**Folding ironing board with iron rest**

**Who and why**
Households without a laundry room. They iron standing, set the height to suit themselves, then put the board away in a cupboard. They want one person to be able to set it up and fold it without pinched fingers or a sudden drop.

**Goals**
- Padded top of 1,100 x 320 mm, round nose, square heel: the size that replacement covers are sold for.
- Working height around 850 mm, adjustable over at least 130 mm in steps of 35 mm or less.
- Top level within 2° at every height.
- A rest beside the top for a 2 kg iron with a sole up to 250 x 120 mm at 210 °C. Neither the hot sole nor the rest may suffer.
- Steam passes down through the top.

**Loads and safety**
- Carries 250 N pressed on the middle of the top at any height, with the iron on its rest.
- One hand releases it, with 20 N or less.
- With weight on the top it must not drop, even if the release is pulled with 60 N.
- Folded legs stay shut while the board is carried.
- No sharp edge where hands grip the top.

**Limits**
- Folded: within 1,650 x 460 x 110 mm.
- Mass: 6 kg or less.
- Damp indoor air, steam, hard and soft floors; no marks on the floor.

**Business**
- 100,000 a year.
- Factory cost €13 or less, packed.

**Maker**
A housewares manufacturer with plastics moulding, metal pressing, tube, wire and section forming, casting, machining, welding, sewing, painting and plating in house or at regular suppliers, and catalogue hardware from stockists.

## Design

## What 250 N does to a folding frame

The push, the iron (20 N) and the part of the board's weight that rises with the top (about 45 N) make 315 N. Something must stop that from folding the legs. The height lock sees more than the push itself, so the leg geometry comes first.

| Choice | Option | What decides | Result |
|---|---|---|---|
| Legs | Central column | 70 N on the nose puts 39 N·m into one joint | Loses |
| | Crossed legs, pivot at mid-length | Folded, the sliding end lies 1,160 mm from the heel of a 1,100 mm top | Loses |
| | Crossed legs, pivot 35% down | Sliding end at 833 mm | Chosen |
| Lock | Friction clamp | 500 N needs 500 / (2 x 0.15) = 1,700 N of squeeze | Loses |
| | Plunger on the sliding end | The grip moves 115 mm between heights | Loses |
| | Notched bar to a fixed pawl | Release stays in one place | Chosen |
| Top | 12 mm fibreboard | 2.7 kg, and blocks steam | Loses |
| | Mesh on a tube ring | Most open, but the ring alone is about 1 kg, with a weld all round | Loses on cost |
| | Pressed, slotted pan on thin ribs | About 1.5 kg | Chosen |

## Legs that keep the top level

The outer legs turn on a fixed axle 57 mm from the heel. The inner legs turn on an axle that slides in two rails. They are 1,146 and 1,059 mm long from axle to foot, and both cross at 35.2% of their length, so the top stays parallel to the floor.

Six heights run from 780 to 930 mm in 30 mm steps. At the lowest, the slide moves 0.625 mm per millimetre of height, so the lock holds 315 / 0.625 = 500 N. At the highest it holds 330 N.

The legs are 25.4 mm S355 tube, with a 0.8 mm wall in the outer pair and 0.6 mm in the inner. At the lowest setting the push puts 79 N on each outer foot: 79 x cos 39.5° x 743 mm = 45 N·m at the crossing. Over a section modulus of 369 mm³ that is 123 MPa, against 355. The crossing holes lie on the neutral axis. A 0.8 mm wall in the inner pair too would add 0.26 kg and all but use up the mass limit.

The inner legs, slide axle, crossing sleeve and brace are one welded frame, so the tubes' torsion resists rolling of the top. The crossing axle turns in nylon bushes inside the sleeve.

## A lock that cannot be opened under load

Load pulls the bar, and a 3 mm pawl pin stops it. Each notch has a lip reaching 1.3 mm past the pin's centre. Load draws the pin under that lip, where the release cannot lift it. The user first raises the top about 6 mm, then lifts a paddle under the near edge and holds it up while the top sinks. Raising the top further clicks the pin over 25° ramps.

The paddle turns a crank. A lifter on the crank raises the latch that carries the pin, and at the end of the 12° stroke the pin clears the bar by 1.7 mm. A strong spring returns the paddle; a light one seats the pawl, so that the clicks stay easy. A keeper above the bar stops it from following the pin up.

The same latch has a hook. As the legs close, it catches the crossing sleeve, and its seat lies square to the line to the crank, so the legs' weight cannot turn it open.

## Top, steam and heat

The deck is 0.46 mm steel with 99 slots of 64 x 11 mm, about 23% open. Its rim is rolled outward into a bead, which tucks the cut edge away. A soft plug closes the notch through which the hinge axle is fed. Hat-section ribs every 110 mm support it; all but the two foremost rest on the rails. Over it go 5 mm of felt and a cotton cover with a drawcord hem.

The iron rest is 296 x 197 mm and stands on two arms riveted to the rails. The sole bridges a window on four silicone pads 3 mm thick.

## Pieces, materials and processes

The cost aim decides much here: thin coil stock, one rib section in five lengths, and one rail for both sides.

| Pieces | Material | Process and what it asks |
|---|---|---|
| Deck, iron rest | DC01, 0.46 and 0.61 mm | Press; drawn walls open along the pull |
| Rails | DC01, 0.61 mm | Roll form from punched strip; constant section |
| Ribs, lock member | S355, 0.46 and 0.91 mm | Roll form; lips wide enough for spot welds |
| Bar guide | DC01, 1.21 mm | Progressive die; one bend radius |
| Legs | S355 tube | Bend at 200 mm radius, pierce; outer tops flattened |
| Braces; latch | S355, 1.21 mm; S700MC, 1.9 mm | Progressive die |
| Notched bar, rest arms | S355, 2.28 mm | Stamp; rounded corners |
| Hinge axle, crank | S355 rod, 7.9 mm | Cut; crank bent once; zinc plate |
| Crossing axle | C10C | Cold head; a spigot at each end |
| Sleeve, slide axle | S355 tube | Saw |
| Lifter | Zinc | Die cast, drill |
| Keeper, slides, crossing spacers | Acetal | Injection mould; draft, even walls |
| Paddle, hinge spacers; feet, notch plug | PP; TPE | Injection mould |
| Rest pads | Silicone | Compression mould |
| Springs | Spring steel | Coil; zinc-flake coat |
| Pad, cover | Felt, cotton | Cut, sew |

Bought: rivets, slotted pins, push nuts, slit bushes, binding, cord and cord stopper.

## Order of assembly

1. Weld eight cross members to the rails, and the bar guide to the lock member. Put in the plated crank, weld on the deck and the two foremost ribs, and coat the top.
2. Fit lever spring, lifter, keeper, latch and paddle.
3. Weld the inner legs to sleeve, slide axle and brace. Pass the crossing axle through, weld on the outer legs and their brace, and coat.
4. Fit bushes, bar, open spacers and slides. The bar's eye is a keyhole, because its axle is already welded in.
5. Run slides and bar into the top; fit the pawl pin and its spring.
6. Weld, coat and pad the iron rest. Feed the hinge axle through arms, rails, spacers and legs, rivet the arms, and snap the plug into the rim's notch.
7. Push on the feet, pull on the cover and draw the cord.

## Check against the brief

| Target | Verdict |
|---|---|
| Top 1,100 x 320 mm | Met |
| 130 mm range around 850, steps of 35 or less | Met: 780 to 930 mm in 30 mm steps |
| Level within 2° | Met: the leg ratios are equal, and about 2 mm of play over at least 466 mm between the top axles tilts it by 0.25° |
| Rest for the iron | Met for size: the 250 x 120 mm sole covers the pads' 182 x 58 mm; pad and paint temperature to be tested |
| Steam | To be tested; 23% of the deck is open |
| 250 N on the middle | To be tested; legs 123 MPa from the push, lock 500 N |
| Release at 20 N or less | One hand: missed, since the other must first lift the top, with about 45 N; the buyer is asked whether two hands and that force will do, as the lift guards against a drop. Force: to be tested; estimated 11 to 16 N at the middle of the paddle, but 16 x 145 / 88 = 26 N at its inner end, so the grip must start further out |
| No drop at a 60 N pull | To be tested; the lip blocks the pin, with an estimated 300 MPa in the latch for a pull at the middle of the paddle, and more at its tip (at least 300 x 202 / 145 = 418 MPa); that is too much for S355, so the latch is S700MC (700 MPa), and 1.9 mm thick, as the lifter runs 0.5 mm beside it |
| Legs stay shut | To be tested; the hook passes 1.9 mm beyond the sleeve's centre |
| No pinched fingers | Not shown: the folded legs lie about 17 mm below the rim at the heel, and their brace about 14 mm, and that gap must be widened or guarded |
| No sharp edge at the grip | Met at the rim: a rolled bead all round, and a soft plug across the 10 mm axle notch near the heel, where cloth alone would leave a cut edge to be felt; the cut ends of the ribs and rails, 9 and 12 mm inside the rim, must be deburred or capped |
| Folded 1,650 x 460 x 110 mm | Met: 1,458 x 414 x 95 mm; longer outer legs must keep within the 192 mm left |
| 6 kg | Not yet shown: about 5.7 kg, of which 2.0 kg is leg tube; that leaves 0.3 kg for sheet tolerance and longer outer legs, so a sample must be weighed |
| Damp air, floors | To be tested; most steel is coated or plated, and springs, pins and push nuts have a zinc-flake coat, as blackening alone would let them rust; soft feet |
| €13 | Not costed; served by thin coil stock and shared sections, but to be priced with packing at 100,000 a year before release |

Open risks, and the choices made:
- Missed: a firm stand under a lean on the nose. At the highest setting about 70 N on its very tip tips the board. Longer outer legs must bring their feet nearer the nose, and both pairs must then cross higher up, as the folded slides already reach the rails' ends; the length has to be worked out, with the notches and the hook that depend on it, and tested with the iron off its rest.
- A 500 N lean sets the outer legs' 0.8 mm wall: 2 x 45,000 / 369 = 244 MPa, where 0.6 mm would see 318 of its 355 and save 0.28 kg. The lock then sees 565 / 0.625 = 900 N, or more with longer outer legs, and is to be tested at that.
- The deck can dent under a hard push on a small spot between ribs. If a test shows it in use, thicker sheet or closer ribs must follow.
- A rib alone would reach 250 x 58 / 38.7 = 375 MPa with the full push at the rim. The deck shares that load; its share must be worked out, and the ribs thickened if they stay above 355, before the test.
- Safety rests on the undercut notches. Below the lowest height the bar's tail has eight more, 20 mm apart, to stop the top when the paddle is let go; a plain tail would let it fall all the way. The top can still drop about 80 mm from one to the next, and nothing catches it below the last, at 377 mm, as the latch must swing free there to hook the sleeve. A brake on the slides must slow both falls. The shock on the pin must be tested at that last notch, where the load draws hardest: 65 / 0.218 = 300 N at rest with the iron on, but 315 / 0.218 = 1,440 N if someone irons there with the full push.
- The crossing axle's plug welds join a 6.35 mm spigot to a 0.8 mm wall, so the arc must stay on the spigot. They only retain the axle.

Open points, not yet in the model that follows:
- Holding up its release: longer outer legs with their higher crossing, the buyer's answer and the other changes, sums and tests named above.

design.py (build123d, millimetres) builds the pieces and their assembly, and ends with product, the parts list, where each made piece names the folder of its shop programs. Its other words: bodies: what moves as one, the first standing still; joins: how the copies of a body hold; joints: a tree, each at 0 in the pose drawn; after: joints that move first; holds_by: the pair that keeps a setting, or hand, or load; lifted: off the floor for this move; flexible: thin and springy; stops: copies that meet at the end of a range; loops: pins that close a linkage; followers: pushed along until they touch; springs: their two ends; order: each copy with the way it comes from, and how far; show: about six seconds of the product at work; in_place: wound, tied or threaded where it sits; carries: the load of its use; yearly: how many are made in a year; spec: the ratings, loads, sizes and flows of such a product; aside: pushed off its place meanwhile. Part 1 of 2:

FILE: design.py
"""Folding ironing board: scissor legs, six heights, iron rest. The heel of the top is at x = 0."""
import math
from collections import namedtuple

from build123d import *


# Top
LENGTH, WIDTH, EDGE_DEPTH = 1100, 320, 35
HEEL_R, NOSE_R = 30, 60
TAPER = [(19, 2000), (14, 1900), (9.5, 1750), (5, 1575), (0, 0)]  # from the nose: the side's angle where each arc begins, and its radius
HEIGHTS = range(780, 931, 30)
HEIGHT = HEIGHTS[2]
CLOTH, EDGE_R, HEM_R = 0.5, 9, 2.5
GATHERS, GATHER_STEP, GATHER_R, GATHER_H, GATHER_LEAN = 12, 12, 2.2, 20, 3  # folds of the cloth round the nose
HEM, FELT, TAPE, TAPE_LAP, CORD_D, STOPPER_X = 16, 5, 0.4, 7, 2, 1060
DECK_T, BEAD_R, BEAD_TURN, NOTCH = 0.46, 2, 300, 10
PLUG_GAP, PLUG_NIB, PLUG_FLANGE, PLUG_LAP = 0.1, 0.5, 1.2, 1.5
VENT_L, VENT_W, VENT_PITCH = 64, 11, 23
PADDING = CLOTH + FELT
AXLE_DROP = 28  # top axles below the deck
DECK_UP = AXLE_DROP + DECK_T
TOP_UP = DECK_UP + PADDING  # the pieces of the top have z = 0 at the axles
HEM_Z = TOP_UP - EDGE_DEPTH
BEAD_Z = HEM_Z + CLOTH + DECK_T + BEAD_R
FELT_Z = BEAD_Z + BEAD_R + DECK_T
CORD_Z = HEM_Z + CLOTH + TAPE + CORD_D / 2 + 0.2

# Legs: lengths run from the top axle to the foot's cap
TUBE_D, KNEE_R = 25.4, 200  # inch stock for 25 mm tube
OUTER_WALL, INNER_WALL = 0.8, 0.6  # the outer legs carry more of a lean on the top
OUTER_LENGTH, OUTER_Y, OUTER_SPLAY = 1146, 61, 22.5
INNER_LENGTH, INNER_Y, INNER_SPLAY = 1059, 25, 29.5
CROSSING, FOOT_Y, HINGE_X = 0.352, 188, 57
FLAT_LENGTH, FLAT_END = 26, 10  # the outer legs' squeezed tops spread wider than the tube
FLAT_W = math.pi * (TUBE_D - OUTER_WALL) / 2 + OUTER_WALL
INNER_END, PLAY = 14, 0.3
ROD_D, ROD_HOLE, SLIDE_AXLE_WALL, SPIGOT_D, SPIGOT_HOLE = 9.525, 9.6, 1.5, 6.35, 6.4  # crossing axle and slide axle
CROSS_D = 12.7
CROSS_WALL, CROSS_HOLE, CROSS_PROUD = 0.65, 12.8, 1.2  # the bore has room for the bush and for the coat on sleeve and axle
BUSH_BORE, BUSH_D, BUSH_LENGTH, BUSH_FLANGE_D, BUSH_FLANGE = 9.7, 11.05, 7, 13.5, 0.8  # slit bush for a 3/8 in shaft in a 7/16 in bore
AXLE_D, AXLE_HOLE, CHAMFER = 7.938, 8.2, 0.5
BRACE_T, BRACE_W, BRACE_LAP, BRACE_HOLE = 1.21, 27, 6, 8
RIB_Y, RIB_W, RIB_H, RIB_END, BRACE_HOLE_END = 8.75, 1.5, 1.5, 5.5, 42
DIMPLE_L, DIMPLE_W, DIMPLE_H = 7, 1.5, 0.7  # weld projections
NOSE_BRACE_UP, HEEL_BRACE_UP = 243, 225
CAP_D, CAP_H, CAP_TIP, CAP_R = 40, 14, 12, 30
SLEEVE_D, SLEEVE_LENGTH = 30, 28
FOOT_BORE, RING_H, RINGS = 25, 0.3, (8, 18)  # grips 25.4 mm (1 in) tube
FOOT_LEDGE, FOOT_LEAD = 2.7, 0.8
FOOT_Z = 16.6  # middle of the cap above the floor
CLIP_D = 14
CLIP_MOUTH, SPACER_D, SPACER_LENGTH = 8.3, 12.5, 24

# Frame under the deck
RAIL_T, RAIL_R, RAIL_Y, RAIL_BELOW, RAIL_TOP, RAIL_LIP = 0.61, 0.8, 87, 8, 16, 11
RAIL_START, RAIL_LENGTH = 18, 836
HAT_T, HAT_R, HAT_W, HAT_LIP, HAT_DEPTH, HAT_PITCH = 0.46, 0.6, 16, 7, 6, 110  # the ribs' section, and their spacing
LONG_RIB, MIDDLE_RIB, SHORT_RIB, NOSE_RIB, TIP_RIB = 290, 268, 230, 178, 114
LOCK_T, LOCK_R, LOCK_W, LOCK_LIP, LOCK_X = 0.91, 0.9, 46, 8, 472
SLIDE_LENGTH, SLIDE_W, SLIDE_WALL, SLIDE_LAND, SLIDE_EDGE, SLIDE_PLAY = 28, 9, 2.2, 2.8, 1, 0.6
SLIDE_BORE, SLIDE_HUB_D, SLIDE_HUB = 9.9, 13.6, 15
RIVET_D, RIVET_HOLE, RIVET_X, RIVET_Z = 4, 4.2, (37, 87), 2
RAIL_INSIDE = RAIL_Y - RAIL_T
RAIL_UP = AXLE_DROP - HAT_DEPTH
LOCK_UNDER = AXLE_DROP - LOCK_T

# Height lock
PLATE_T = 2.28  # notched bar and rest arms
CRANK_D, CRANK_X, CRANK_Z, CRANK_R, CRANK_ARM, CRANK_STUB = AXLE_D, 475, 14.5, 12, 122, 19.5
CRANK_HOLE, SOCKET_D, CRANK_BACK = 8.4, 7.85, 43
PIN_D, PIN_LENGTH, LOCK_PIN_LENGTH, PIN_X = 3, 12, 20, 105  # ISO 8752 spring pins
BAR_LENGTH, BAR_TOP, BAR_BOTTOM, BAR_TAIL, BAR_RISE = 405, 8, -6, 1, 0.6
EYE_R, EYE_HOLE, EYE_SLOT = 15, 11.2, 9.8
RAMP, NOTCH_FLOOR, OVERHANG, UNHOOK, OVERTRAVEL = 25, 4.8, 1.3, 5.6, 7  # the top is lifted by UNHOOK to free the pawl
CATCHES, CATCH_PITCH = 8, 20  # notches below the lowest height; the tail's end stays plain, so that the latch can hook the sleeve
GUIDE_T, GUIDE_R, GUIDE_GAP, GUIDE_W, GUIDE_LENGTH = 1.21, 1.2, 5, 36, 36
KEEPER_T, KEEPER_WALL = 4.6, 2.2
LATCH_T, LATCH_GAP, LATCH_R, LATCH_REACH, LATCH_TOP, LATCH_WEB = 1.9, 8.4, 2.9, 51, 2.7, -5.3
LATCH_BACK, LATCH_NECK_R = 0.2, 3.5  # its back steps down to clear the lock member's lip
PAWL_X, PAWL_Z, HOOK_SLACK, HOOK_OVER = -38, -10.75, 0.7, 1.9  # about the crank
STROKE, IDLE = 12, 1  # the paddle turns by IDLE before it lifts the latch
LIFTER_T, LIFTER_Y, LIFTER_BORE, HUB_D, HUB_LENGTH, HUB_PIN = 3, -6.6, 8.1, 15, 10.5, 6
GUIDE_FLOOR = BAR_BOTTOM - PLAY
GUIDE_UNDER = LOCK_UNDER - GUIDE_T
COIL_GAP = 0.1
Coil = namedtuple("Coil", "wire r turns arm lean tail roof tip_y y preload")
LEVER_SPRING = Coil(wire=2.8, r=7.5, turns=4.5, arm=20, lean=0, tail=19, roof=LOCK_UNDER, tip_y=-7, y=-19, preload=35)
PAWL_SPRING = Coil(wire=1.2, r=5.4, turns=4.5, arm=25, lean=4, tail=15, roof=GUIDE_UNDER, tip_y=-5.9, y=9, preload=38)

# Paddle
PADDLE_Y, PADDLE_TILT, PADDLE_REACH, PADDLE_W, PADDLE_R = -106, 14, 202, 13, 14
PADDLE_ROOT, PADDLE_TIP_H, PADDLE_ROOT_H, PADDLE_WALL = 88, 19.5, 6.6, 2  # its top clears deck and rib at full stroke

# Iron rest, about the middle of its window
REST_X, REST_DOWN, REST_TILT, REST_T, REST_SKIRT, REST_R = -121, 2, 2.5, 0.61, 15, 3
REST_CORNERS = [(107, 160, 40), (-90, 108, 25)]
WINDOW_L, WINDOW_W, WINDOW_R, WINDOW_LIP = 142, 166, 12, 5
FLAP_LENGTH, FLAP_ROOT, FLAP_TIP, FLAP_LEDGE, END_SLOPE = 38, 90, 70, 6, 60
FLAP_SLOPE = 57  # steep enough for a side punch to pierce the slots
SLOT_W, SLOT_X, SLOT_FROM, SLOT_TO = 3, (6, 12.5, 19, 25.5), 13, 33
PAD_W, PAD_T, PAD_FLAT, PAD_SLOPE = 6.5, 3, 8, 19
STUD_FROM, STUD_TO, STUD_W, STUD_T = 5, 16, 5, 1.5


def sin(degrees):
    return math.sin(math.radians(degrees))


def cos(degrees):
    return math.cos(math.radians(degrees))


def tan(degrees):
    return math.tan(math.radians(degrees))


def swung(x, z, degrees):
    """A point about the crank, turned the way the paddle is lifted."""
    return x * cos(degrees) + z * sin(degrees), z * cos(degrees) - x * sin(degrees)


def crossing_drop(height):
    """How far the crossing axle lies below the top axles."""
    return (height - TOP_UP - FOOT_Z) * CROSSING


def leg_angle(length, drop):
    return math.degrees(math.asin(drop / (length * CROSSING)))


def cross_x(drop):
    return HINGE_X + OUTER_LENGTH * CROSSING * cos(leg_angle(OUTER_LENGTH, drop))


def slide_x(drop):
    return cross_x(drop) + INNER_LENGTH * CROSSING * cos(leg_angle(INNER_LENGTH, drop))


def knee_x(length, y, splay):
    return length - (FOOT_Y - y) / tan(splay)


OUTER, INNER = (OUTER_LENGTH, OUTER_Y, OUTER_SPLAY), (INNER_LENGTH, INNER_Y, INNER_SPLAY)
AXLE_Z = HEIGHT - TOP_UP
DROP = crossing_drop(HEIGHT)
FOLDED_DROP = CROSS_D / 2 + GUIDE_T - GUIDE_FLOOR  # the crossing sleeve lies on the bar guide
HIGHEST_DROP = crossing_drop(HEIGHTS[-1] + OVERTRAVEL)
SLIDE_X = slide_x(DROP)
FLAP_DEPTH, FLAP_RUN = FLAP_LENGTH * sin(FLAP_SLOPE), FLAP_LENGTH * cos(FLAP_SLOPE)


def outline(corners):
    """A face through corners (x, y) or (x, y, radius)."""
    with BuildSketch() as face:
        Polygon(*[corner[:2] for corner in corners], align=None)
        for x, y, radius in (corner for corner in corners if len(corner) == 3):
            fillet(face.vertices().sort_by_distance((x, y, 0))[0], radius)
    return face.sketch


def bent(points, thickness, radius):
    """The section of bent sheet, from the corners of its middle line and its inside radius."""
    with BuildSketch() as section:
        with BuildLine():
            FilletPolyline(*points, radius=radius + thickness / 2)
        trace(line_width=thickness)
    return section.sketch


def mirrored(corners):
    """Corners on the +y side, continued round the -y side."""
    return corners + [(x, -y, *radius) for x, y, *radius in reversed(corners)]


def plan(inset):
    """The top's outline: a round nose, arcs that widen to the straight sides, and a square heel."""
    centre, radius, knots = Vector(LENGTH - NOSE_R, 0), NOSE_R, []
    for angle, next_radius in TAPER:
        outward = Vector(sin(angle), cos(angle))
        knots.append(centre + outward * (radius - inset))
        centre, radius = centre + outward * (radius - next_radius), next_radius
    with BuildSketch() as face:
        with BuildLine():
            RadiusArc((LENGTH - inset, 0), knots[0], inset - NOSE_R)
            for start, end, (_, radius) in zip(knots, knots[1:], TAPER):
                RadiusArc(start, end, inset - radius)
            FilletPolyline(knots[-1], (inset, knots[-1].Y), (inset, 0), radius=HEEL_R - inset)
            mirror(about=Plane.XZ)
        make_face()
    return face.sketch


def along_rim(section, inset, z):
    """A section (x inward, y up) swept all round the top."""
    with BuildPart() as ring:
        with BuildSketch(Plane.XZ.shift_origin((inset, 0, z))):
            add(section)
        sweep(path=Pos(0, 0, z) * plan(inset).wire())
    return ring.part


def slab(inset, bottom, bottom_r=0):
    """The solid that lies inset inside the cover's top and sides."""
    with BuildPart() as body:
        with BuildSketch(Plane.XY.offset(bottom)):
            add(plan(inset))
        extrude(amount=TOP_UP - inset - bottom)
        fillet(body.edges().group_by(Axis.Z)[-1], EDGE_R - inset)
        if bottom_r:
            fillet(body.edges().group_by(Axis.Z)[0], bottom_r)
    return body.part


def cover_form(inset):
    """The cloth's outside (inset 0) or its inside, with the gathers round the nose."""
    with BuildPart() as form:
        add(slab(inset, HEM_Z + inset, HEM_R - inset))
        with Locations((LENGTH - NOSE_R, 0, HEM_Z + HEM_R + 0.5 + inset)):
            with PolarLocations(NOSE_R - 1.3, GATHERS, -GATHER_STEP * (GATHERS - 1) / 2, GATHER_STEP * GATHERS):
                Cylinder(GATHER_R - inset, GATHER_H, rotation=(0, -GATHER_LEAN, 180), align=(Align.CENTER, Align.CENTER, Align.MIN))
    return form.part


def make_cover():
    with BuildPart() as cover:
        add(cover_form(0))
        add(cover_form(CLOTH), mode=Mode.SUBTRACT)
        with BuildSketch(Plane.XY.offset(HEM_Z)):
            add(plan(HEM))
        extrude(amount=1, both=True, mode=Mode.SUBTRACT)
    return cover.part


def make_binding():
    """Bought tape, folded round the cord and stitched along the cover's edge; it is open at the nose."""
    bore = CORD_D / 2 + 0.2
    with BuildSketch() as fold:
        Circle(bore + TAPE)
        with Locations((0, -bore - TAPE)):
            Rectangle(TAPE_LAP, 2 * TAPE, align=(Align.MAX, Align.MIN))
        Circle(bore, mode=Mode.SUBTRACT)
    with BuildPart() as binding:
        add(along_rim(fold.sketch, HEM - 1, CORD_Z))
        with Locations((LENGTH - HEM, 0, CORD_Z)):
            Box(2 * HEM, HEM, HEM, mode=Mode.SUBTRACT)
    return binding.part


def make_drawcord():
    """Once round the hem; both ends turn in at the nose and pass through the stopper."""
    ring = Wire((plan(HEM - 1).wire() - Pos(LENGTH - HEM, 0) * Box(HEM, HEM - 2, 1)).edges())
    with BuildLine() as path:
        add(ring)
        for end, way in ((0, -1), (1, 1)):
            y = math.copysign(CORD_D / 2 + 0.1, (ring @ end).Y)
            Spline(ring @ end, (LENGTH - HEM - 6, y), tangents=(ring % end * way, (-1, 0)))
            Line((LENGTH - HEM - 6, y), (STOPPER_X - 25, y))
    with BuildPart() as cord:
        with BuildSketch(Plane(path.wire() @ 0, z_dir=path.wire() % 0)):
            Circle(CORD_D / 2)
        sweep(path=path.wire())
    return cord.part


def make_felt_pad():
    with BuildPart() as pad:
        add(slab(CLOTH, FELT_Z))
        add(slab(PADDING, FELT_Z), mode=Mode.SUBTRACT)
    return pad.part


def vents():
    """The middles of the steam slots, which run from rib to rib, so that the strips between them span the short way."""
    field = plan(PADDING + VENT_W).face()
    spots = [(LOCK_X + HAT_PITCH * (bay + 0.5), VENT_PITCH * row) for bay in range(-4, 5) for row in range(-6, 7)]
    return [(x, y) for x, y in spots if field.is_inside((x + (VENT_L - VENT_W) / 2, y))]


def pierced(pan):
    """The drawn pan with its vents, and the notch in its far rim through which the hinge axle is fed."""
    with BuildPart() as deck:
        add(pan)
        with BuildSketch(Plane.XY.offset(DECK_UP)):
            with Locations(*vents()):
                SlotOverall(VENT_L, VENT_W)
        extrude(amount=1, both=True, mode=Mode.SUBTRACT)
        with BuildSketch(Plane.XZ):
            with Locations((HINGE_X, 0)):
                RectangleRounded(NOTCH, NOTCH + 2, 1.5)
        extrude(amount=-WIDTH, mode=Mode.SUBTRACT)
    return deck.part


def make_deck():
    """A pan whose rim is rolled outward into a bead, so that hands and cloth meet no cut edge."""
    with BuildSketch() as bead:
        with BuildLine():
            CenterArc((-BEAD_R, 0), BEAD_R + DECK_T / 2, 0, -BEAD_TURN)
        trace(line_width=DECK_T)
    with BuildPart() as pan:
        add(slab(PADDING, BEAD_Z))
        add(slab(PADDING + DECK_T, BEAD_Z), mode=Mode.SUBTRACT)
        add(along_rim(bead.sketch, PADDING, BEAD_Z))
    return pierced(pan.part)


def make_notch_plug():
    """Carries the bead across the notch, about the bead's middle. Its nibs catch in the bead's bore, and its flange covers the cut from inside."""
    edge = BEAD_R + DECK_T
    radius = edge - PLUG_GAP
    with BuildPart() as plug:
        with BuildSketch(Plane.YZ):
            Circle(radius)
            Rectangle(edge + PLUG_GAP, 2 * radius, align=(Align.MAX, Align.CENTER))
        extrude(amount=NOTCH / 2 - PLUG_GAP, both=True)
        Cylinder(BEAD_R - 0.4, NOTCH + 2 * PLUG_NIB, rotation=(0, 90, 0))
        with Locations((0, -edge - PLUG_GAP, -radius)):
            Box(NOTCH + 2 * PLUG_LAP, PLUG_FLANGE, radius + NOTCH / 2 + 1 - BEAD_Z + PLUG_LAP, align=(Align.CENTER, Align.MAX, Align.MIN))
        fillet(plug.faces().sort_by(Axis.Y)[0].edges(), 0.5)
    return plug.part


def rail_holes():
    """(x, z, diameter) from the rail's middle; punched both ways, so that one rail serves either side."""
    holes = [(HINGE_X, 0, AXLE_HOLE), (CRANK_X, CRANK_Z, CRANK_HOLE), *[(x, RIVET_Z, RIVET_HOLE) for x in RIVET_X]]
    return [(side * (x - RAIL_START - RAIL_LENGTH / 2), z, d) for x, z, d in holes for side in (1, -1)]


def make_rail():
    web, top, bottom = -RAIL_T / 2, RAIL_UP - RAIL_T / 2, RAIL_T / 2 - RAIL_BELOW
    with BuildPart() as rail:
        with BuildSketch(Plane.YZ):
            add(bent([(-RAIL_TOP, top), (web, top), (web, bottom), (-RAIL_LIP, bottom)], RAIL_T, RAIL_R))
        extrude(amount=RAIL_LENGTH / 2, both=True)
        with BuildSketch(Plane.XZ):
            for x, z, d in rail_holes():
                with Locations((x, z)):
                    Circle(d / 2)
        extrude(amount=1, both=True, mode=Mode.SUBTRACT)
    return rail.part


def hat(length, width=HAT_W, lip=HAT_LIP, thickness=HAT_T, radius=HAT_R):
    """A cross member from rim to rim: the deck lies on its crown (z = 0), and its lips on the rails."""
    side, top, bottom = (width - thickness) / 2, -thickness / 2, thickness / 2 - HAT_DEPTH
    half = [(width / 2 + lip, bottom), (side, bottom), (side, top)]
    with BuildPart() as member:
        with BuildSketch(Plane.XZ):
            add(bent(half + [(-x, z) for x, z in reversed(half)], thickness, radius))
        extrude(amount=length / 2, both=True)
    return member.part


def make_long_rib():
    return hat(LONG_RIB)


def make_middle_rib():
    return hat(MIDDLE_RIB)


def make_short_rib():
    return hat(SHORT_RIB)


def make_nose_rib():
    return hat(NOSE_RIB)


def make_tip_rib():
    return hat(TIP_RIB)


def make_lock_member():
    return hat(LONG_RIB, LOCK_W, LOCK_LIP, LOCK_T, LOCK_R)


def make_bar_guide():
    """A hat section: the notched bar runs on its floor, and the crank turns in its cheeks."""
    cheek, top, floor = (GUIDE_GAP + GUIDE_T) / 2, LOCK_UNDER - GUIDE_T / 2, GUIDE_FLOOR - GUIDE_T / 2
    half = [(GUIDE_W / 2, top), (cheek, top), (cheek, floor)]
    with BuildPart() as guide:
        with BuildSketch(Plane.YZ):
            add(bent(half + [(-y, z) for y, z in reversed(half)], GUIDE_T, GUIDE_R))
        extrude(amount=GUIDE_LENGTH / 2, both=True)
        with Locations(Plane.XZ * Pos(0, CRANK_Z)):
            Cylinder(CRANK_HOLE / 2, GUIDE_W, mode=Mode.SUBTRACT)
    return guide.part


def make_keeper():
    """Fills the guide above the bar. Longer than a notch, it keeps the bar from following the pawl up."""
    bottom, top = BAR_TOP + BAR_RISE - CRANK_Z, LOCK_UNDER - CRANK_Z - 0.2
    half = GUIDE_LENGTH / 2
    window = half - CRANK_HOLE / 2 - 2 * KEEPER_WALL
    with BuildPart() as keeper:
        with BuildSketch(Plane.XZ):
            with Locations((0, (top + bottom) / 2)):
                RectangleRounded(2 * half, top - bottom, 2)
                with GridLocations(2 * (half - KEEPER_WALL) - window, 0, 2, 1):
                    RectangleRounded(window, top - bottom - 2 * KEEPER_WALL, 1, mode=Mode.SUBTRACT)
            with Locations((0, (top + CRANK_HOLE / 2) / 2)):
                RectangleRounded(CRANK_HOLE, top - CRANK_HOLE / 2 - 2 * KEEPER_WALL, 1, mode=Mode.SUBTRACT)
            Circle(CRANK_HOLE / 2, mode=Mode.SUBTRACT)
        extrude(amount=KEEPER_T, taper=0.6)
    return keeper.part

def bar_outline():
    """The notched bar about its eye. Load draws the pawl pin under a notch's overhang, where the paddle cannot lift it.
    Lifting the top takes the pin out, and it then clicks up the ramps. The eye is a keyhole that its bush shuts."""
    pin = CRANK_Z + PAWL_Z
    back, floor, ledge = -PIN_D / 2 - 0.05, pin - PIN_D / 2 - 0.05, pin + PIN_D / 2 + 0.4
    notch = [(NOTCH_FLOOR + (BAR_TOP - floor) / tan(RAMP), BAR_TOP, 2), (NOTCH_FLOOR, floor, 2), (back, floor, 1.6), (back, ledge, 1.6),
             (OVERHANG, ledge, 0.5), (OVERHANG, BAR_TOP, 0.5)]
    seats = [CRANK_X + PAWL_X - slide_x(crossing_drop(height)) for height in reversed(HEIGHTS)]
    seats += [seats[-1] - CATCH_PITCH * n for n in range(1, CATCHES + 1)]  # these stop the top when the paddle is let go on the way down
    notches = [(seat + x, z, r) for seat in seats for x, z, r in notch]
    shoulder = CRANK_X + GUIDE_LENGTH / 2 - slide_x(HIGHEST_DROP)  # meets the guide at full height
    first = notches[-1][0] - 6  # behind the first tooth the tail runs clear of the pawl
    with BuildSketch() as face:
        add(outline([(shoulder, BAR_BOTTOM, 0.5), (shoulder, -EYE_R, 1), (EYE_R, -EYE_R, 13), (EYE_R, BAR_TOP, 5), *notches, (first, BAR_TOP, 2),
                     (first - (BAR_TOP - BAR_TAIL) / tan(RAMP), BAR_TAIL, 2), (-BAR_LENGTH, BAR_TAIL, 3), (-BAR_LENGTH, BAR_BOTTOM, 3)]))
        Circle(EYE_HOLE / 2, mode=Mode.SUBTRACT)
        Rectangle(EYE_SLOT, EYE_R, align=(Align.CENTER, Align.MIN), mode=Mode.SUBTRACT)
    return face.sketch


def make_notched_bar():
    with BuildPart() as bar:
        with BuildSketch(Plane.XZ):
            add(bar_outline())
        extrude(amount=PLATE_T / 2, both=True)
    return bar.part


def hook(along, beyond=0):
    """A point of the hook's seat. The seat lies square to the line from the crank to the folded sleeve, so the legs' weight cannot turn it."""
    x, z = CRANK_X - cross_x(FOLDED_DROP), CRANK_Z + FOLDED_DROP
    return swung(along, -math.hypot(x, z) - CROSS_D / 2 - HOOK_SLACK - beyond, math.degrees(math.atan2(x, z)))


# A cheek of the latch about the crank: back, hub, throat, hook, lead-in and the lobe for the pawl pin
LATCH_CHEEK = [(-40.5, LATCH_TOP, 3), (-36, LATCH_BACK, 3), (-24, LATCH_BACK, 3), (-8, 7, 5), (7, 7, 6.5), (7, -6, 6), (-24, -20, 3),
               (*hook(-6.5), 1.2), (*hook(HOOK_OVER), 0.5), (*hook(HOOK_OVER, 2), 1.2), (-26, -47.5, 2), (-32, -44, 3), (-42.7, -14, 3),
               (-42.7, LATCH_WEB, LATCH_NECK_R)]
SPRING_HOLE = swung(-PAWL_SPRING.arm, (LATCH_T - PAWL_SPRING.wire) / 2 - PAWL_SPRING.r, PAWL_SPRING.lean)  # the hook bears on its lower side
LATCH_HOLES = [(0, 0, CRANK_HOLE), (PAWL_X, PAWL_Z, PIN_D), (*SPRING_HOLE, LATCH_T)]


def make_latch():
    """A U that swings loose on the crank. It carries the pawl pin, and its cheeks hook under the crossing sleeve when the legs are folded."""
    cheek, web = (LATCH_GAP + LATCH_T) / 2, LATCH_T / 2 - LATCH_REACH
    with BuildPart() as latch:
        with BuildSketch():
            add(bent([(10, cheek), (web, cheek), (web, -cheek), (10, -cheek)], LATCH_T, LATCH_R))
        extrude(amount=50, both=True)
        with BuildSketch(Plane.XZ):
            add(outline([(-LATCH_REACH - 1, LATCH_TOP), *LATCH_CHEEK, (-LATCH_REACH - 1, LATCH_WEB)]))
            for x, z, d in LATCH_HOLES:
                with Locations((x, z)):
                    Circle(d / 2, mode=Mode.SUBTRACT)
        extrude(amount=LATCH_GAP, both=True, mode=Mode.INTERSECT)
    return latch.part

def lifter_casting():
    """An arm whose toe lies under the pawl pin. Its two shoulders meet the guide's flange at the ends of the stroke."""
    roof = GUIDE_UNDER - CRANK_Z
    toe_x, toe_z = swung(PAWL_X, PAWL_Z, -IDLE)
    toe_z -= PIN_D / 2
    with BuildPart() as lifter:
        with BuildSketch(Plane.XZ):
            add(outline([(16, roof, 2), (9, roof, 2), (5, 8.5, 2), (*swung(-9, roof, -STROKE), 2), (*swung(-16, roof, -STROKE), 2), (toe_x + 4, -6, 3),
                         (toe_x + 3, toe_z, 1), (toe_x - 3.5, toe_z, 1), (toe_x - 3.5, toe_z - 5, 2), (7, -8, 6), (16, 6, 3)]))
            with Locations((-LEVER_SPRING.arm, -LEVER_SPRING.r)):
                Circle((LEVER_SPRING.wire + PLAY) / 2, mode=Mode.SUBTRACT)
        extrude(amount=LIFTER_T)
        with BuildSketch(Plane.XZ):
            Circle(HUB_D / 2)
        extrude(amount=HUB_LENGTH, taper=1)
        fillet(lifter.faces().filter_by(Plane.XZ).sort_by(Axis.Y)[1].inner_wires().sort_by(SortBy.LENGTH)[-1].edges(), 0.4)
    return lifter.part


def make_lifter():
    with BuildPart() as lifter:
        add(lifter_casting())
        with Locations(Plane.XZ):
            Cylinder(LIFTER_BORE / 2, 3 * HUB_LENGTH, mode=Mode.SUBTRACT)
        with Locations(Pos(0, -HUB_PIN, 0) * Rot(0, -PADDLE_TILT, 0)):
            Cylinder(PIN_D / 2, 2 * HUB_D, mode=Mode.SUBTRACT)
    return lifter.part


def coil_end(coil):
    return coil.y + math.copysign((coil.wire + COIL_GAP) * coil.turns, coil.y)


def coil_face(coil):
    """How far out along the crank a spring's retainer begins."""
    return abs(coil_end(coil)) + coil.wire / 2 + PLAY


def tail_rise(coil):
    """The angle between a spring's arm and its tail, whose tip bears on the frame."""
    return math.degrees(math.asin((coil.roof - CRANK_Z - coil.wire / 2) / math.hypot(coil.tail, coil.r)) - math.atan2(coil.r, coil.tail)) - coil.lean


def torsion_spring(coil):
    """Coils about the crank, an arm that ends in a hook, and a straight tail."""
    end, rise = coil_end(coil), tail_rise(coil)
    with BuildPart() as spring:
        with BuildSketch():
            with Locations((coil.r, (coil.y + end) / 2)):
                RectangleRounded(coil.wire + COIL_GAP, abs(end - coil.y) + coil.wire + COIL_GAP, coil.wire / 3)
        revolve(axis=Axis.Y)
        with BuildLine(Plane.XY.offset(-coil.r)) as arm:
            FilletPolyline((-coil.arm, coil.tip_y), (-coil.arm, coil.y), (0, coil.y), radius=2 * coil.wire)
        with BuildSketch(Plane((-coil.arm, coil.tip_y, -coil.r), z_dir=(0, 1, 0))):
            Circle(coil.wire / 2)
        sweep(path=arm.line)
        with BuildSketch(Plane((coil.r * sin(rise), end, coil.r * cos(rise)), z_dir=(-cos(rise), 0, sin(rise)))):
            Circle(coil.wire / 2)
        extrude(amount=coil.tail)
    return spring.part


def make_lever_spring():
    """Returns the paddle, and does not bear on the pawl."""
    return torsion_spring(LEVER_SPRING)


def make_pawl_spring():
    """Light, so that the legs' own weight clicks the bar through. Its hook passes both cheeks, above the bar."""
    return torsion_spring(PAWL_SPRING)


CRANK_PINS = [LIFTER_Y - HUB_PIN, -coil_face(LEVER_SPRING) - PIN_D / 2]


def make_crank():
    with BuildPart() as crank:
        with BuildLine() as path:
            FilletPolyline((0, CRANK_STUB), (0, PADDLE_Y), (-CRANK_ARM, PADDLE_Y), radius=CRANK_R)
        with BuildSketch(Plane.XZ.offset(-CRANK_STUB)):
            Circle(CRANK_D / 2)
        sweep(path=path.line)
        chamfer([end.edge() for end in crank.faces().filter_by(GeomType.PLANE)], CHAMFER)
        with Locations(Plane.XZ.offset(-PADDLE_Y) * Pos(-PIN_X, 0), *[Pos(0, y, 0) for y in CRANK_PINS]):
            Cylinder(PIN_D / 2, 2 * CRANK_D, mode=Mode.SUBTRACT)
    return crank.part


def paddle_form(wall):
    """The paddle's outside (wall 0) or its hollow, along -x from the crank's bend, before the top is sloped."""
    top = PADDLE_TIP_H + 1
    with BuildPart() as form:
        with BuildSketch(Plane.XY.offset(top)):
            with Locations((-(PADDLE_REACH + PADDLE_ROOT) / 2, 0)):
                Rectangle(PADDLE_REACH - PADDLE_ROOT - 2 * wall, PADDLE_W + 1 - 2 * wall)
        extrude(amount=wall - top - PADDLE_W / 2, taper=1)
        fillet(form.edges().group_by(Axis.Z)[0].sort_by(Axis.X)[0], PADDLE_R - wall)
        flanks = form.faces().sort_by(SortBy.AREA)[-2:]
        fillet([e for f in flanks for e in f.edges() if e.center().Z < top - 1 and e.center().X < -PADDLE_ROOT - 5], 5.5 - wall)
    return form.part


PADDLE_TOP = Plane((-PADDLE_ROOT, 0, PADDLE_ROOT_H), z_dir=(PADDLE_TIP_H - PADDLE_ROOT_H, 0, PADDLE_REACH - PADDLE_ROOT))


def make_paddle():
    with BuildPart() as hollow:
        add(paddle_form(PADDLE_WALL))
        with BuildSketch(Plane.XZ):  # left standing as the socket for the crank
            Polygon((-CRANK_ARM - 3, -10), (0, -10), (0, SOCKET_D / 2 + PADDLE_WALL), (-CRANK_ARM - 2.5, SOCKET_D / 2 + PADDLE_WALL), align=None)
        extrude(amount=PADDLE_W, both=True, mode=Mode.SUBTRACT)
    with BuildPart() as paddle:
        add(paddle_form(0))
        add(hollow.part, mode=Mode.SUBTRACT)
        split(bisect_by=PADDLE_TOP, keep=Keep.BOTTOM)
        with BuildSketch(Plane.YZ):
            Circle(SOCKET_D / 2)
        extrude(amount=-CRANK_ARM, mode=Mode.SUBTRACT)
        with Locations(Plane.XZ * Pos(-PIN_X, 0)):
            Cylinder(PIN_D / 2, 2 * PADDLE_W, mode=Mode.SUBTRACT)
    return paddle.part


def tube_length(length, y, splay):
    """From the knee's corner to the tube's end in the foot."""
    return (FOOT_Y - y) / sin(splay)


def pinch(wall):
    """The squeezed top's run-out to the round tube: its outside (wall 0) or its bore."""
    with BuildPart() as form:
        with BuildSketch(Plane.YZ.offset(FLAT_LENGTH - FLAT_END)):
            SlotOverall(FLAT_W - 2 * wall, max(2 * (OUTER_WALL - wall), 0.1), rotation=90)
        with BuildSketch(Plane.YZ.offset(FLAT_LENGTH - FLAT_END + 1.2 * TUBE_D)):
            size = TUBE_D - 1.6 * wall - 0.15
            SlotOverall(size + 0.05, size, rotation=90)
        loft(ruled=True)
    return form.part


def leg(length, y, splay, start, wall):
    """A leg's round tube along x from its top hole, splayed toward +y."""
    knee, shin = knee_x(length, y, splay), tube_length(length, y, splay)
    with BuildPart() as tube:
        with BuildLine() as path:
            FilletPolyline((start, 0), (knee, 0), (knee + shin * cos(splay), shin * sin(splay)), radius=KNEE_R)
        with BuildSketch(Plane.YZ.offset(start)):
            Circle(TUBE_D / 2)
            Circle(TUBE_D / 2 - wall, mode=Mode.SUBTRACT)
        sweep(path=path.line)
    return tube.part


def make_outer_leg():
    with BuildPart() as outer:
        add(leg(*OUTER, FLAT_LENGTH - FLAT_END + 1.2 * TUBE_D, OUTER_WALL))
        add(pinch(0))
        add(pinch(OUTER_WALL), mode=Mode.SUBTRACT)
        with BuildSketch(Plane.YZ.offset(-FLAT_END)):
            SlotOverall(FLAT_W, 2 * OUTER_WALL, rotation=90)
        extrude(amount=FLAT_LENGTH)
        with Locations(Plane.XZ):
            Cylinder(AXLE_HOLE / 2, TUBE_D, mode=Mode.SUBTRACT)
        for d, way in ((ROD_HOLE, 1), (SPIGOT_HOLE, -1)):  # the crossing axle bears in both walls
            with BuildSketch(Plane.XZ):
                with Locations((OUTER_LENGTH * CROSSING, 0)):
                    Circle(d / 2)
            extrude(amount=way * TUBE_D, mode=Mode.SUBTRACT)
    return outer.part


def make_inner_leg():
    """Round to its top: the slide axle is welded through both walls, so that the tubes' torsion keeps the top from rolling."""
    with BuildPart() as inner:
        add(leg(*INNER, -INNER_END, INNER_WALL))
        for x, d in ((0, ROD_HOLE), (INNER_LENGTH * CROSSING, CROSS_HOLE)):
            with Locations(Plane.XZ * Pos(x, 0)):
                Cylinder(d / 2, 2 * TUBE_D, mode=Mode.SUBTRACT)
    return inner.part


def brace_sizes(up, splay):
    """The corners of a brace that lies up from the feet, its ribs (y, length), and the x of its holes and of its projections."""
    half = FOOT_Y - up * tan(splay) + BRACE_LAP
    corners = [(side * (half + y * tan(splay)), y, 1.5) for side, y in ((1, -BRACE_W / 2), (1, BRACE_W / 2), (-1, BRACE_W / 2), (-1, -BRACE_W / 2))]
    return corners, [(y, 2 * (half + y * tan(splay) - RIB_END)) for y in (RIB_Y, -RIB_Y)], half - BRACE_HOLE_END, half - BRACE_LAP


def brace(up, splay):
    corners, ribs, hole_x, dimple_x = brace_sizes(up, splay)
    with BuildPart() as strip:
        with BuildSketch():
            add(outline(corners))
            with Locations((hole_x, 0), (-hole_x, 0)):
                RectangleRounded(BRACE_HOLE, BRACE_HOLE, 0.5, mode=Mode.SUBTRACT)
        extrude(amount=BRACE_T)
        for z, mode in ((BRACE_T, Mode.ADD), (0, Mode.SUBTRACT)):
            for y, length in ribs:
                with BuildSketch(Plane.XY.offset(z)):
                    with Locations((0, y)):
                        RectangleRounded(length + 2 * RIB_H, RIB_W + 2 * RIB_H, RIB_H + 0.5)
                extrude(amount=RIB_H, taper=45, mode=mode)
            with BuildSketch(Plane.XY.offset(BRACE_T - z)):  # sunk toward the tubes, along them
                with Locations(*[Pos(side * dimple_x, 0) * Rot(0, 0, 90 - side * splay) for side in (1, -1)]):
                    RectangleRounded(DIMPLE_L + 2 * DIMPLE_H, DIMPLE_W + 2 * DIMPLE_H, DIMPLE_H + 0.5)
            extrude(amount=-DIMPLE_H, taper=45, mode=mode)
    return strip.part


def make_nose_brace():
    return brace(NOSE_BRACE_UP, OUTER_SPLAY)


def make_heel_brace():
    return brace(HEEL_BRACE_UP, INNER_SPLAY)


def make_foot():
    """A sleeve with a hollow mushroom cap; the tube ends on the shoulder at z = 0."""
    cap, sleeve, bore = CAP_D / 2, SLEEVE_D / 2, FOOT_BORE / 2
    rings = [corner for z in RINGS for corner in ((bore, 1 - z), (bore - RING_H, -z), (bore, -2 - z))]
    with BuildPart() as foot:
        with BuildSketch(Plane.XZ) as half:
            with BuildLine():
                RadiusArc((cap, 1), (CAP_TIP / 2, CAP_H), -CAP_R)
                Polyline((CAP_TIP / 2, CAP_H), (0, CAP_H), (0, CAP_H - 3.5), (5, CAP_H - 3.5), (bore - FOOT_LEDGE - 0.1, 7), (bore - FOOT_LEDGE, 0), (bore, 0), *rings,
                         (bore, 2 * FOOT_LEAD - SLEEVE_LENGTH), (bore + FOOT_LEAD, -SLEEVE_LENGTH),
                         (sleeve - 0.4, -SLEEVE_LENGTH), (sleeve, 5), (cap - 4, 4), (cap - 2.2, -1), (cap, -1), (cap, 1))
            make_face()
            fillet(half.vertices().sort_by_distance((CAP_TIP / 2, CAP_H, 0))[0], 5)
            fillet(half.vertices().sort_by_distance((sleeve, -SLEEVE_LENGTH, 0))[0], 1)
        revolve(axis=Axis.Z)
    return foot.part


HINGE_AXLE_LENGTH = 2 * (RAIL_Y + PLATE_T + 5)
SLIDE_AXLE_LENGTH = 2 * (RAIL_INSIDE - SLIDE_PLAY - SLIDE_WALL - 0.1)
SLEEVE_END = INNER_Y + TUBE_D / 2 + CROSS_PROUD
SPIGOT_ROOT, SPIGOT_END = (OUTER_Y + math.sqrt((TUBE_D / 2 - wall) ** 2 - (SPIGOT_HOLE / 2) ** 2) for wall in (OUTER_WALL, 0))
CROSS_AXLE_HALF = [(ROD_D / 2, SPIGOT_ROOT - 3), (SPIGOT_D / 2, SPIGOT_ROOT), (SPIGOT_D / 2, SPIGOT_END + 0.2), (0, SPIGOT_END + 0.2)]


def make_hinge_axle():
    with BuildPart() as rod:
        Cylinder(AXLE_D / 2, HINGE_AXLE_LENGTH, rotation=(90, 0, 0))
        chamfer(rod.edges().filter_by(GeomType.CIRCLE), CHAMFER)
    return rod.part


def make_crossing_axle():
    """Its spigots end in the outer legs' outer walls, where they are welded from outside and dressed flush, so that no head shows."""
    with BuildPart() as rod:
        with BuildSketch():
            Polygon(*[(r, -y) for r, y in reversed(CROSS_AXLE_HALF)], *CROSS_AXLE_HALF, align=None)
        revolve(axis=Axis.Y)
    return rod.part


def cross_tube(d, wall, length):
    with BuildPart() as tube:
        with BuildSketch(Plane.XZ):
            Circle(d / 2)
            Circle(d / 2 - wall, mode=Mode.SUBTRACT)
        extrude(amount=length / 2, both=True)
    return tube.part


def make_slide_axle():
    return cross_tube(ROD_D, SLIDE_AXLE_WALL, SLIDE_AXLE_LENGTH)


def make_crossing_sleeve():
    """Ties the inner legs together, and holds the bushes in its ends."""
    return cross_tube(CROSS_D, CROSS_WALL, 2 * SLEEVE_END)


def make_bush():
    """A bought flanged bush, slit so that it springs over its axle from the side; its neck lies below z = 0."""
    with BuildPart() as bush:
        Cylinder(BUSH_FLANGE_D / 2, BUSH_FLANGE, align=(Align.CENTER, Align.CENTER, Align.MIN))
        Cylinder(BUSH_D / 2, BUSH_LENGTH - BUSH_FLANGE, align=(Align.CENTER, Align.CENTER, Align.MAX))
        Cylinder(BUSH_BORE / 2, 2 * BUSH_LENGTH, mode=Mode.SUBTRACT)
        Box(0.8, BUSH_FLANGE_D, 2 * BUSH_LENGTH, align=(Align.CENTER, Align.MIN, Align.CENTER), mode=Mode.SUBTRACT)
    return bush.part


def make_spacer():
    with BuildPart() as spacer:
        with BuildSketch():
            Circle(SPACER_D / 2)
            Circle(AXLE_HOLE / 2, mode=Mode.SUBTRACT)
        extrude(amount=SPACER_LENGTH, taper=0.5)
    return spacer.part


CLIP_LENGTH = OUTER_Y - TUBE_D / 2 - SLEEVE_END - BUSH_FLANGE - 0.4


def make_crossing_spacer():
    """Open on one side, so that it snaps on after the legs are coated; it keeps a bush in its seat."""
    with BuildPart() as clip:
        with BuildSketch():
            Circle(CLIP_D / 2)
            Circle(BUSH_BORE / 2, mode=Mode.SUBTRACT)
            Polygon(*mirrored([(0, CLIP_MOUTH / 2), (3, CLIP_MOUTH / 2), (CLIP_D / 2, CLIP_MOUTH / 2 + 1.5)])[::-1], align=None, mode=Mode.SUBTRACT)
        extrude(amount=CLIP_LENGTH, taper=0.5)
    return clip.part


SLIDE_Y = RAIL_INSIDE - SLIDE_PLAY - SLIDE_EDGE


def make_slide():
    """A ribbed shoe in which the slide axle turns. Its land bears next to the rail's web, and its bevel (below z = 0) clears the rail's corners."""
    top, bottom = RAIL_UP - RAIL_T - 0.15, RAIL_T - RAIL_BELOW + 0.35
    floor = SLIDE_WALL - SLIDE_EDGE
    with BuildPart() as slide:
        with BuildSketch() as shoe:
            with Locations((0, (top + bottom) / 2)):
                RectangleRounded(SLIDE_LENGTH, top - bottom, 4)
        extrude(amount=SLIDE_LAND)  # the running land has no draft
        extrude(slide.faces().sort_by(Axis.Z)[-1], amount=SLIDE_W - SLIDE_LAND, taper=1)
        extrude(shoe.sketch, amount=-SLIDE_EDGE, taper=45)
        with BuildSketch(Plane.XY.offset(SLIDE_W)):
            with Locations((0, (top + bottom) / 2)):
                RectangleRounded(SLIDE_LENGTH - 2 * SLIDE_WALL, top - bottom - 2 * SLIDE_WALL, 1.8)
            Circle(SLIDE_HUB_D / 2 + 0.1, mode=Mode.SUBTRACT)
            Rectangle(1.6, 3 * top, mode=Mode.SUBTRACT)
        extrude(amount=floor - SLIDE_W, taper=0.6, mode=Mode.SUBTRACT)
        with BuildSketch():
            Circle(SLIDE_HUB_D / 2)
        extrude(amount=SLIDE_HUB, taper=0.5)
        with BuildSketch(Plane.XY.offset(floor)):
            Circle(SLIDE_BORE / 2)
        extrude(amount=SLIDE_HUB, taper=-0.5, mode=Mode.SUBTRACT)
    return slide.part


def rest_form(depth, bottom):
    """All below the rest's upper face (depth 0) or its underside (depth REST_T), with the window still closed."""
    end_run = FLAP_DEPTH / tan(END_SLOPE)
    grow_x, grow_y = 2 * depth * tan(END_SLOPE / 2), 2 * depth * tan(FLAP_SLOPE / 2)
    with BuildPart() as form:
        with BuildSketch(Plane.XY.offset(-depth)):
            add(outline(mirrored(REST_CORNERS)))
            if depth:
                offset(amount=-depth)
        extrude(amount=bottom + depth)
        with BuildSketch(Plane.XY.offset(-depth)):
            RectangleRounded(WINDOW_L + grow_x, WINDOW_W + grow_y, WINDOW_R + depth)
        with BuildSketch(Plane.XY.offset(-depth - FLAP_DEPTH)):
            RectangleRounded(WINDOW_L - 2 * end_run + grow_x, WINDOW_W - 2 * FLAP_RUN + grow_y, WINDOW_R + depth)
        loft(mode=Mode.SUBTRACT)
        fillet(form.edges().group_by(Axis.Z)[-1], REST_R - depth)
        fillet(form.faces().filter_by(Plane.XY).sort_by(Axis.Z)[1].edges(), REST_R + depth)
    return form.part


def window_end(way):
    """(x, z) corners of what is cut from the window's walls at one end, seen from the side: a lip stays, and the flaps."""
    end, floor = way * (WINDOW_L / 2 + 1), -FLAP_DEPTH - 1
    return [(way * FLAP_ROOT / 2, -WINDOW_LIP, 2), (way * FLAP_TIP / 2, floor), (end, floor), (end, -WINDOW_LIP)]


def slots():
    """(x, z, height) of the steam slots, seen from the side; the outermost run further up the flap, to take the pads."""
    runs = [(x, (STUD_FROM - 1 if x == SLOT_X[-1] else SLOT_FROM) * sin(FLAP_SLOPE), SLOT_TO * sin(FLAP_SLOPE)) for x in SLOT_X]
    return [(way * x, -(start + end) / 2, end - start) for x, start, end in runs for way in (1, -1)]

def make_iron_rest():
    with BuildPart() as rest:
        add(rest_form(0, -FLAP_DEPTH - 5))
        add(rest_form(REST_T, -FLAP_DEPTH - 6), mode=Mode.SUBTRACT)
        with BuildSketch(Plane.XY.offset(-REST_SKIRT)):
            Rectangle(WIDTH, WIDTH)
            Rectangle(WINDOW_L + 2, WINDOW_W + 2, mode=Mode.SUBTRACT)
        extrude(amount=-FLAP_DEPTH, mode=Mode.SUBTRACT)
        with BuildSketch():
            Rectangle(FLAP_ROOT, WINDOW_W - 2 * (FLAP_RUN + FLAP_LEDGE))
        extrude(amount=-2 * FLAP_DEPTH, mode=Mode.SUBTRACT)
        with BuildSketch(Plane.XZ):
            add([outline(window_end(way)) for way in (1, -1)])
            for x, z, height in slots():
                with Locations((x, z)):
                    SlotOverall(height, SLOT_W, rotation=90)
        extrude(amount=WINDOW_W / 2, both=True, mode=Mode.SUBTRACT)
    return rest.part


def make_rest_pad():
    """Lies over the window's edge on the +y flap; its stud buttons into a slot."""
    on_flap = Plane((0, 0, 0), x_dir=(-1, 0, 0), z_dir=(0, -sin(FLAP_SLOPE), cos(FLAP_SLOPE)))
    toe, toe_top = (tuple(on_flap.from_local_coords((0, PAD_SLOPE, z)))[1:] for z in (0, PAD_T))
    with BuildPart() as pad:
        with BuildSketch(Plane.YZ):
            add(outline([(PAD_FLAT, 0), (PAD_FLAT, PAD_T, 2.5), (-PAD_T * tan(FLAP_SLOPE / 2), PAD_T, REST_R + PAD_T), (*toe_top, 2.5), toe, (0, 0, REST_R)]))
        extrude(amount=PAD_W / 2, both=True)
        fillet(pad.edges().filter_by(Plane.YZ).filter_by(lambda e: e.center().Z > min(e.center().Y, 0) * tan(FLAP_SLOPE) + 0.1), 1.2)
        for width, start, depth in ((SLOT_W, 0, REST_T), (STUD_W, -REST_T, STUD_T)):
            with BuildSketch(on_flap.offset(start)):
                with Locations((0, (STUD_FROM + STUD_TO) / 2)):
                    SlotCenterToCenter(STUD_TO - STUD_FROM - SLOT_W, width, rotation=90)
            extrude(amount=-depth)
    return pad.part


# The rest's arm: under the rest, down far enough for the cover's corded hem to pass, and along the rail
ARM_RELIEF, ARM_BOTTOM = HEM_Z - 5.5, -16.5
ARM_TOP = [(x, TOP_UP - REST_DOWN - REST_T - (x - REST_X) * tan(REST_TILT), 2) for x in (-24, -190)]
ARM_CORNERS = [*ARM_TOP, (-190, 27, 2), (-46, 15, 8), (-13, ARM_BOTTOM, 8), (34, ARM_BOTTOM, 8), (70, -RAIL_BELOW, 8), (96, -RAIL_BELOW, 4),
               (96, 11, 4), (29, 11, 4), (22, ARM_RELIEF, 4), (-6, ARM_RELIEF, 5), (-24, 15, 4)]
ARM_HOLES = [(HINGE_X, 0, AXLE_HOLE), *[(x, RIVET_Z, RIVET_HOLE) for x in RIVET_X]]


def make_rest_arm():
    with BuildPart() as arm:
        with BuildSketch(Plane.XZ):
            add(outline(ARM_CORNERS))
            for x, z, d in ARM_HOLES:
                with Locations((x, z)):
                    Circle(d / 2, mode=Mode.SUBTRACT)
        extrude(amount=PLATE_T / 2, both=True)
    return arm.part


GRIP = PLATE_T + RAIL_T


def make_rivet():
    with BuildPart() as rivet:
        Cylinder(RIVET_D / 2, GRIP, align=(Align.CENTER, Align.CENTER, Align.MAX))
        for z, way in ((0, 1), (-GRIP, -1)):
            with BuildSketch(Plane.XZ):
                with BuildLine():
                    Polyline((0, z + way * 2.4), (0, z), (3.5, z))
                    TangentArc((0, z + way * 2.4), (3.5, z), tangent=(1, 0))
                make_face()
            revolve(axis=Axis.Z)
    return rivet.part


def make_push_nut():
    """A bought spring-steel push-on retainer for a plain shaft."""
    with BuildPart() as nut:
        with BuildSketch():
            Circle(AXLE_D / 2 + 3.8)
            Circle(AXLE_D / 2, mode=Mode.SUBTRACT)
        extrude(amount=1.3)
    return nut.part


def slotted_pin(length):
    with BuildPart() as pin:
        with BuildSketch():
            Circle(PIN_D / 2)
            Circle(PIN_D / 2 - 0.6, mode=Mode.SUBTRACT)
            Rectangle(0.3, PIN_D, align=(Align.CENTER, Align.MIN), mode=Mode.SUBTRACT)
        extrude(amount=length / 2, both=True)
    return pin.part


def make_spring_pin():
    return slotted_pin(PIN_LENGTH)


def make_lock_pin():
    """One is the pawl, one keys the lifter to the crank, and one keeps the lever spring in its place."""
    return slotted_pin(LOCK_PIN_LENGTH)


def make_cord_stopper():
    """A bought toggle whose sprung button pinches both ends of the drawcord."""
    with BuildPart() as stopper:
        Cylinder(5, 16, rotation=(90, 0, 0))
        with Locations((0, 10, 0)):
            Cylinder(3.5, 5, rotation=(90, 0, 0))
        Box(12, 2 * CORD_D + 0.2, CORD_D, mode=Mode.SUBTRACT)
    return stopper.part

OUTER_ANGLE, INNER_ANGLE = leg_angle(OUTER_LENGTH, DROP), leg_angle(INNER_LENGTH, DROP)
CROSS_X = cross_x(DROP)

if __name__ == "__main__":
    top = Pos(0, 0, AXLE_Z)
    hinge, slider = top * Pos(HINGE_X, 0, 0), top * Pos(SLIDE_X, 0, 0)
    crossing, pivot = top * Pos(CROSS_X, 0, -DROP), top * Pos(CRANK_X, 0, CRANK_Z)
    outer, inner = hinge * Rot(0, OUTER_ANGLE, 0), slider * Rot(0, -INNER_ANGLE, 0) * Rot(0, 0, 180)
    handle, rest = pivot * Rot(0, -PADDLE_TILT, 0), Pos(REST_X, 0, HEIGHT - REST_DOWN) * Rot(0, REST_TILT, 0)
    turned, flipped = [Location(), Rot(0, 0, 180)], [Location(), Rot(180, 0, 0)]
    outward, inward = Rot(-90, 0, 0), Rot(90, 0, 0)  # a piece's z along +y, or along -y
    feet = [pair * side * Pos(length, FOOT_Y, 0) * Rot(0, 0, splay) * Rot(0, 90, 0)
            for pair, (length, _, splay) in ((outer, OUTER), (inner, INNER)) for side in flipped]
    nut_seats = [*[hinge * side * Pos(0, RAIL_Y + PLATE_T, 0) for side in turned], pivot * Pos(0, coil_face(PAWL_SPRING), 0)]
    clip_seats = [*[crossing * side * Pos(0, SLEEVE_END + BUSH_FLANGE + 0.2, 0) for side in turned], *[slider * side * Pos(0, BUSH_LENGTH / 2 + 0.3, 0) for side in turned]]
    bush_seats = [*[crossing * side * Pos(0, SLEEVE_END, 0) for side in turned], slider * Pos(0, BUSH_LENGTH / 2 - BUSH_FLANGE, 0)]
    ribs = {n: top * Pos(LOCK_X + n * HAT_PITCH, 0, AXLE_DROP) for n in range(-4, 6)}
    long_rib, bush, lock_pin = make_long_rib(), make_bush(), make_lock_pin()
    rail, arm, rivet, pad, foot, slide = make_rail(), make_rest_arm(), make_rivet(), make_rest_pad(), make_foot(), make_slide()
    outer_leg, inner_leg, spacer, clip, nut = make_outer_leg(), make_inner_leg(), make_spacer(), make_crossing_spacer(), make_push_nut()
    assembly = Compound(children=[
        top * make_deck(),  # Deck-1
        top * Pos(HINGE_X, WIDTH / 2 - PADDING + BEAD_R, BEAD_Z) * make_notch_plug(),  # Notch plug-1
        top * make_felt_pad(),  # Felt pad-1
        top * make_cover(),  # Cover-1
        top * make_binding(),  # Binding-1
        top * Pos(0, 0, CORD_Z) * make_drawcord(),  # Drawcord-1
        top * Pos(STOPPER_X, 0, CORD_Z) * make_cord_stopper(),  # Cord stopper-1
        *[top * Pos(RAIL_START + RAIL_LENGTH / 2, 0, 0) * side * Pos(0, RAIL_Y, 0) * rail for side in turned],  # Rail
        *[ribs[n] * long_rib for n in (-4, -3, -2, -1, 1)],  # Long rib
        ribs[0] * make_lock_member(),  # Lock member-1
        ribs[2] * make_middle_rib(),  # Middle rib-1
        ribs[3] * make_short_rib(),  # Short rib-1
        ribs[4] * make_nose_rib(),  # Nose rib-1
        ribs[5] * make_tip_rib(),  # Tip rib-1
        top * Pos(CRANK_X, 0, 0) * make_bar_guide(),  # Bar guide-1
        pivot * Pos(0, KEEPER_T / 2, 0) * make_keeper(),  # Keeper-1
        handle * make_crank(),  # Crank-1
        handle * Pos(0, PADDLE_Y, 0) * make_paddle(),  # Paddle-1
        handle * Pos(-PIN_X, PADDLE_Y, 0) * outward * make_spring_pin(),  # Spring pin-1
        pivot * Pos(0, LIFTER_Y, 0) * make_lifter(),  # Lifter-1
        pivot * make_latch(),  # Latch-1
        pivot * Pos(PAWL_X, LATCH_GAP / 2 + LATCH_T - LOCK_PIN_LENGTH / 2, PAWL_Z) * outward * Rot(0, 0, -120) * lock_pin,  # Lock pin-1
        handle * Pos(0, CRANK_PINS[0], (HUB_D - LOCK_PIN_LENGTH) / 2) * lock_pin,  # Lock pin-2
        handle * Pos(0, CRANK_PINS[1], 0) * lock_pin,  # Lock pin-3
        pivot * Rot(0, LEVER_SPRING.lean, 0) * make_lever_spring(),  # Lever spring-1
        pivot * Rot(0, PAWL_SPRING.lean, 0) * make_pawl_spring(),  # Pawl spring-1
        rest * make_iron_rest(),  # Iron rest-1
        *[rest * side * Pos(x, WINDOW_W / 2, 0) * pad for side in turned for x in (-SLOT_X[-1], SLOT_X[-1])],  # Rest pad
        *[top * Pos(0, side * (RAIL_Y + PLATE_T / 2), 0) * arm for side in (1, -1)],  # Rest arm
        *[top * Pos(x, 0, RIVET_Z) * side * Pos(0, RAIL_Y + PLATE_T, 0) * outward * rivet for side in turned for x in RIVET_X],  # Rivet
        hinge * make_hinge_axle(),  # Hinge axle-1
        *[seat * outward * nut for seat in nut_seats],  # Push nut
        *[hinge * side * Pos(0, RAIL_INSIDE - 0.3, 0) * inward * spacer for side in turned],  # Spacer
        slider * make_slide_axle(),  # Slide axle-1
        *[slider * side * Pos(0, SLIDE_Y, 0) * inward * slide for side in turned],  # Slide
        slider * make_notched_bar(),  # Notched bar-1
        *[outer * side * Pos(0, OUTER_Y, 0) * outer_leg for side in flipped],  # Outer leg
        *[inner * side * Pos(0, INNER_Y, 0) * inner_leg for side in flipped],  # Inner leg
        outer * Pos(OUTER_LENGTH - NOSE_BRACE_UP, 0, TUBE_D / 2 + DIMPLE_H) * Rot(0, 0, -90) * make_nose_brace(),  # Nose brace-1
        inner * Pos(INNER_LENGTH - HEEL_BRACE_UP, 0, TUBE_D / 2 + DIMPLE_H) * Rot(0, 0, -90) * make_heel_brace(),  # Heel brace-1
        crossing * make_crossing_axle(),  # Crossing axle-1
        crossing * make_crossing_sleeve(),  # Crossing sleeve-1
        *[seat * outward * bush for seat in bush_seats],  # Bush
        *[seat * outward * Rot(0, 0, 90) * clip for seat in clip_seats],  # Crossing spacer
        *[place * foot for place in feet],  # Foot
    ])
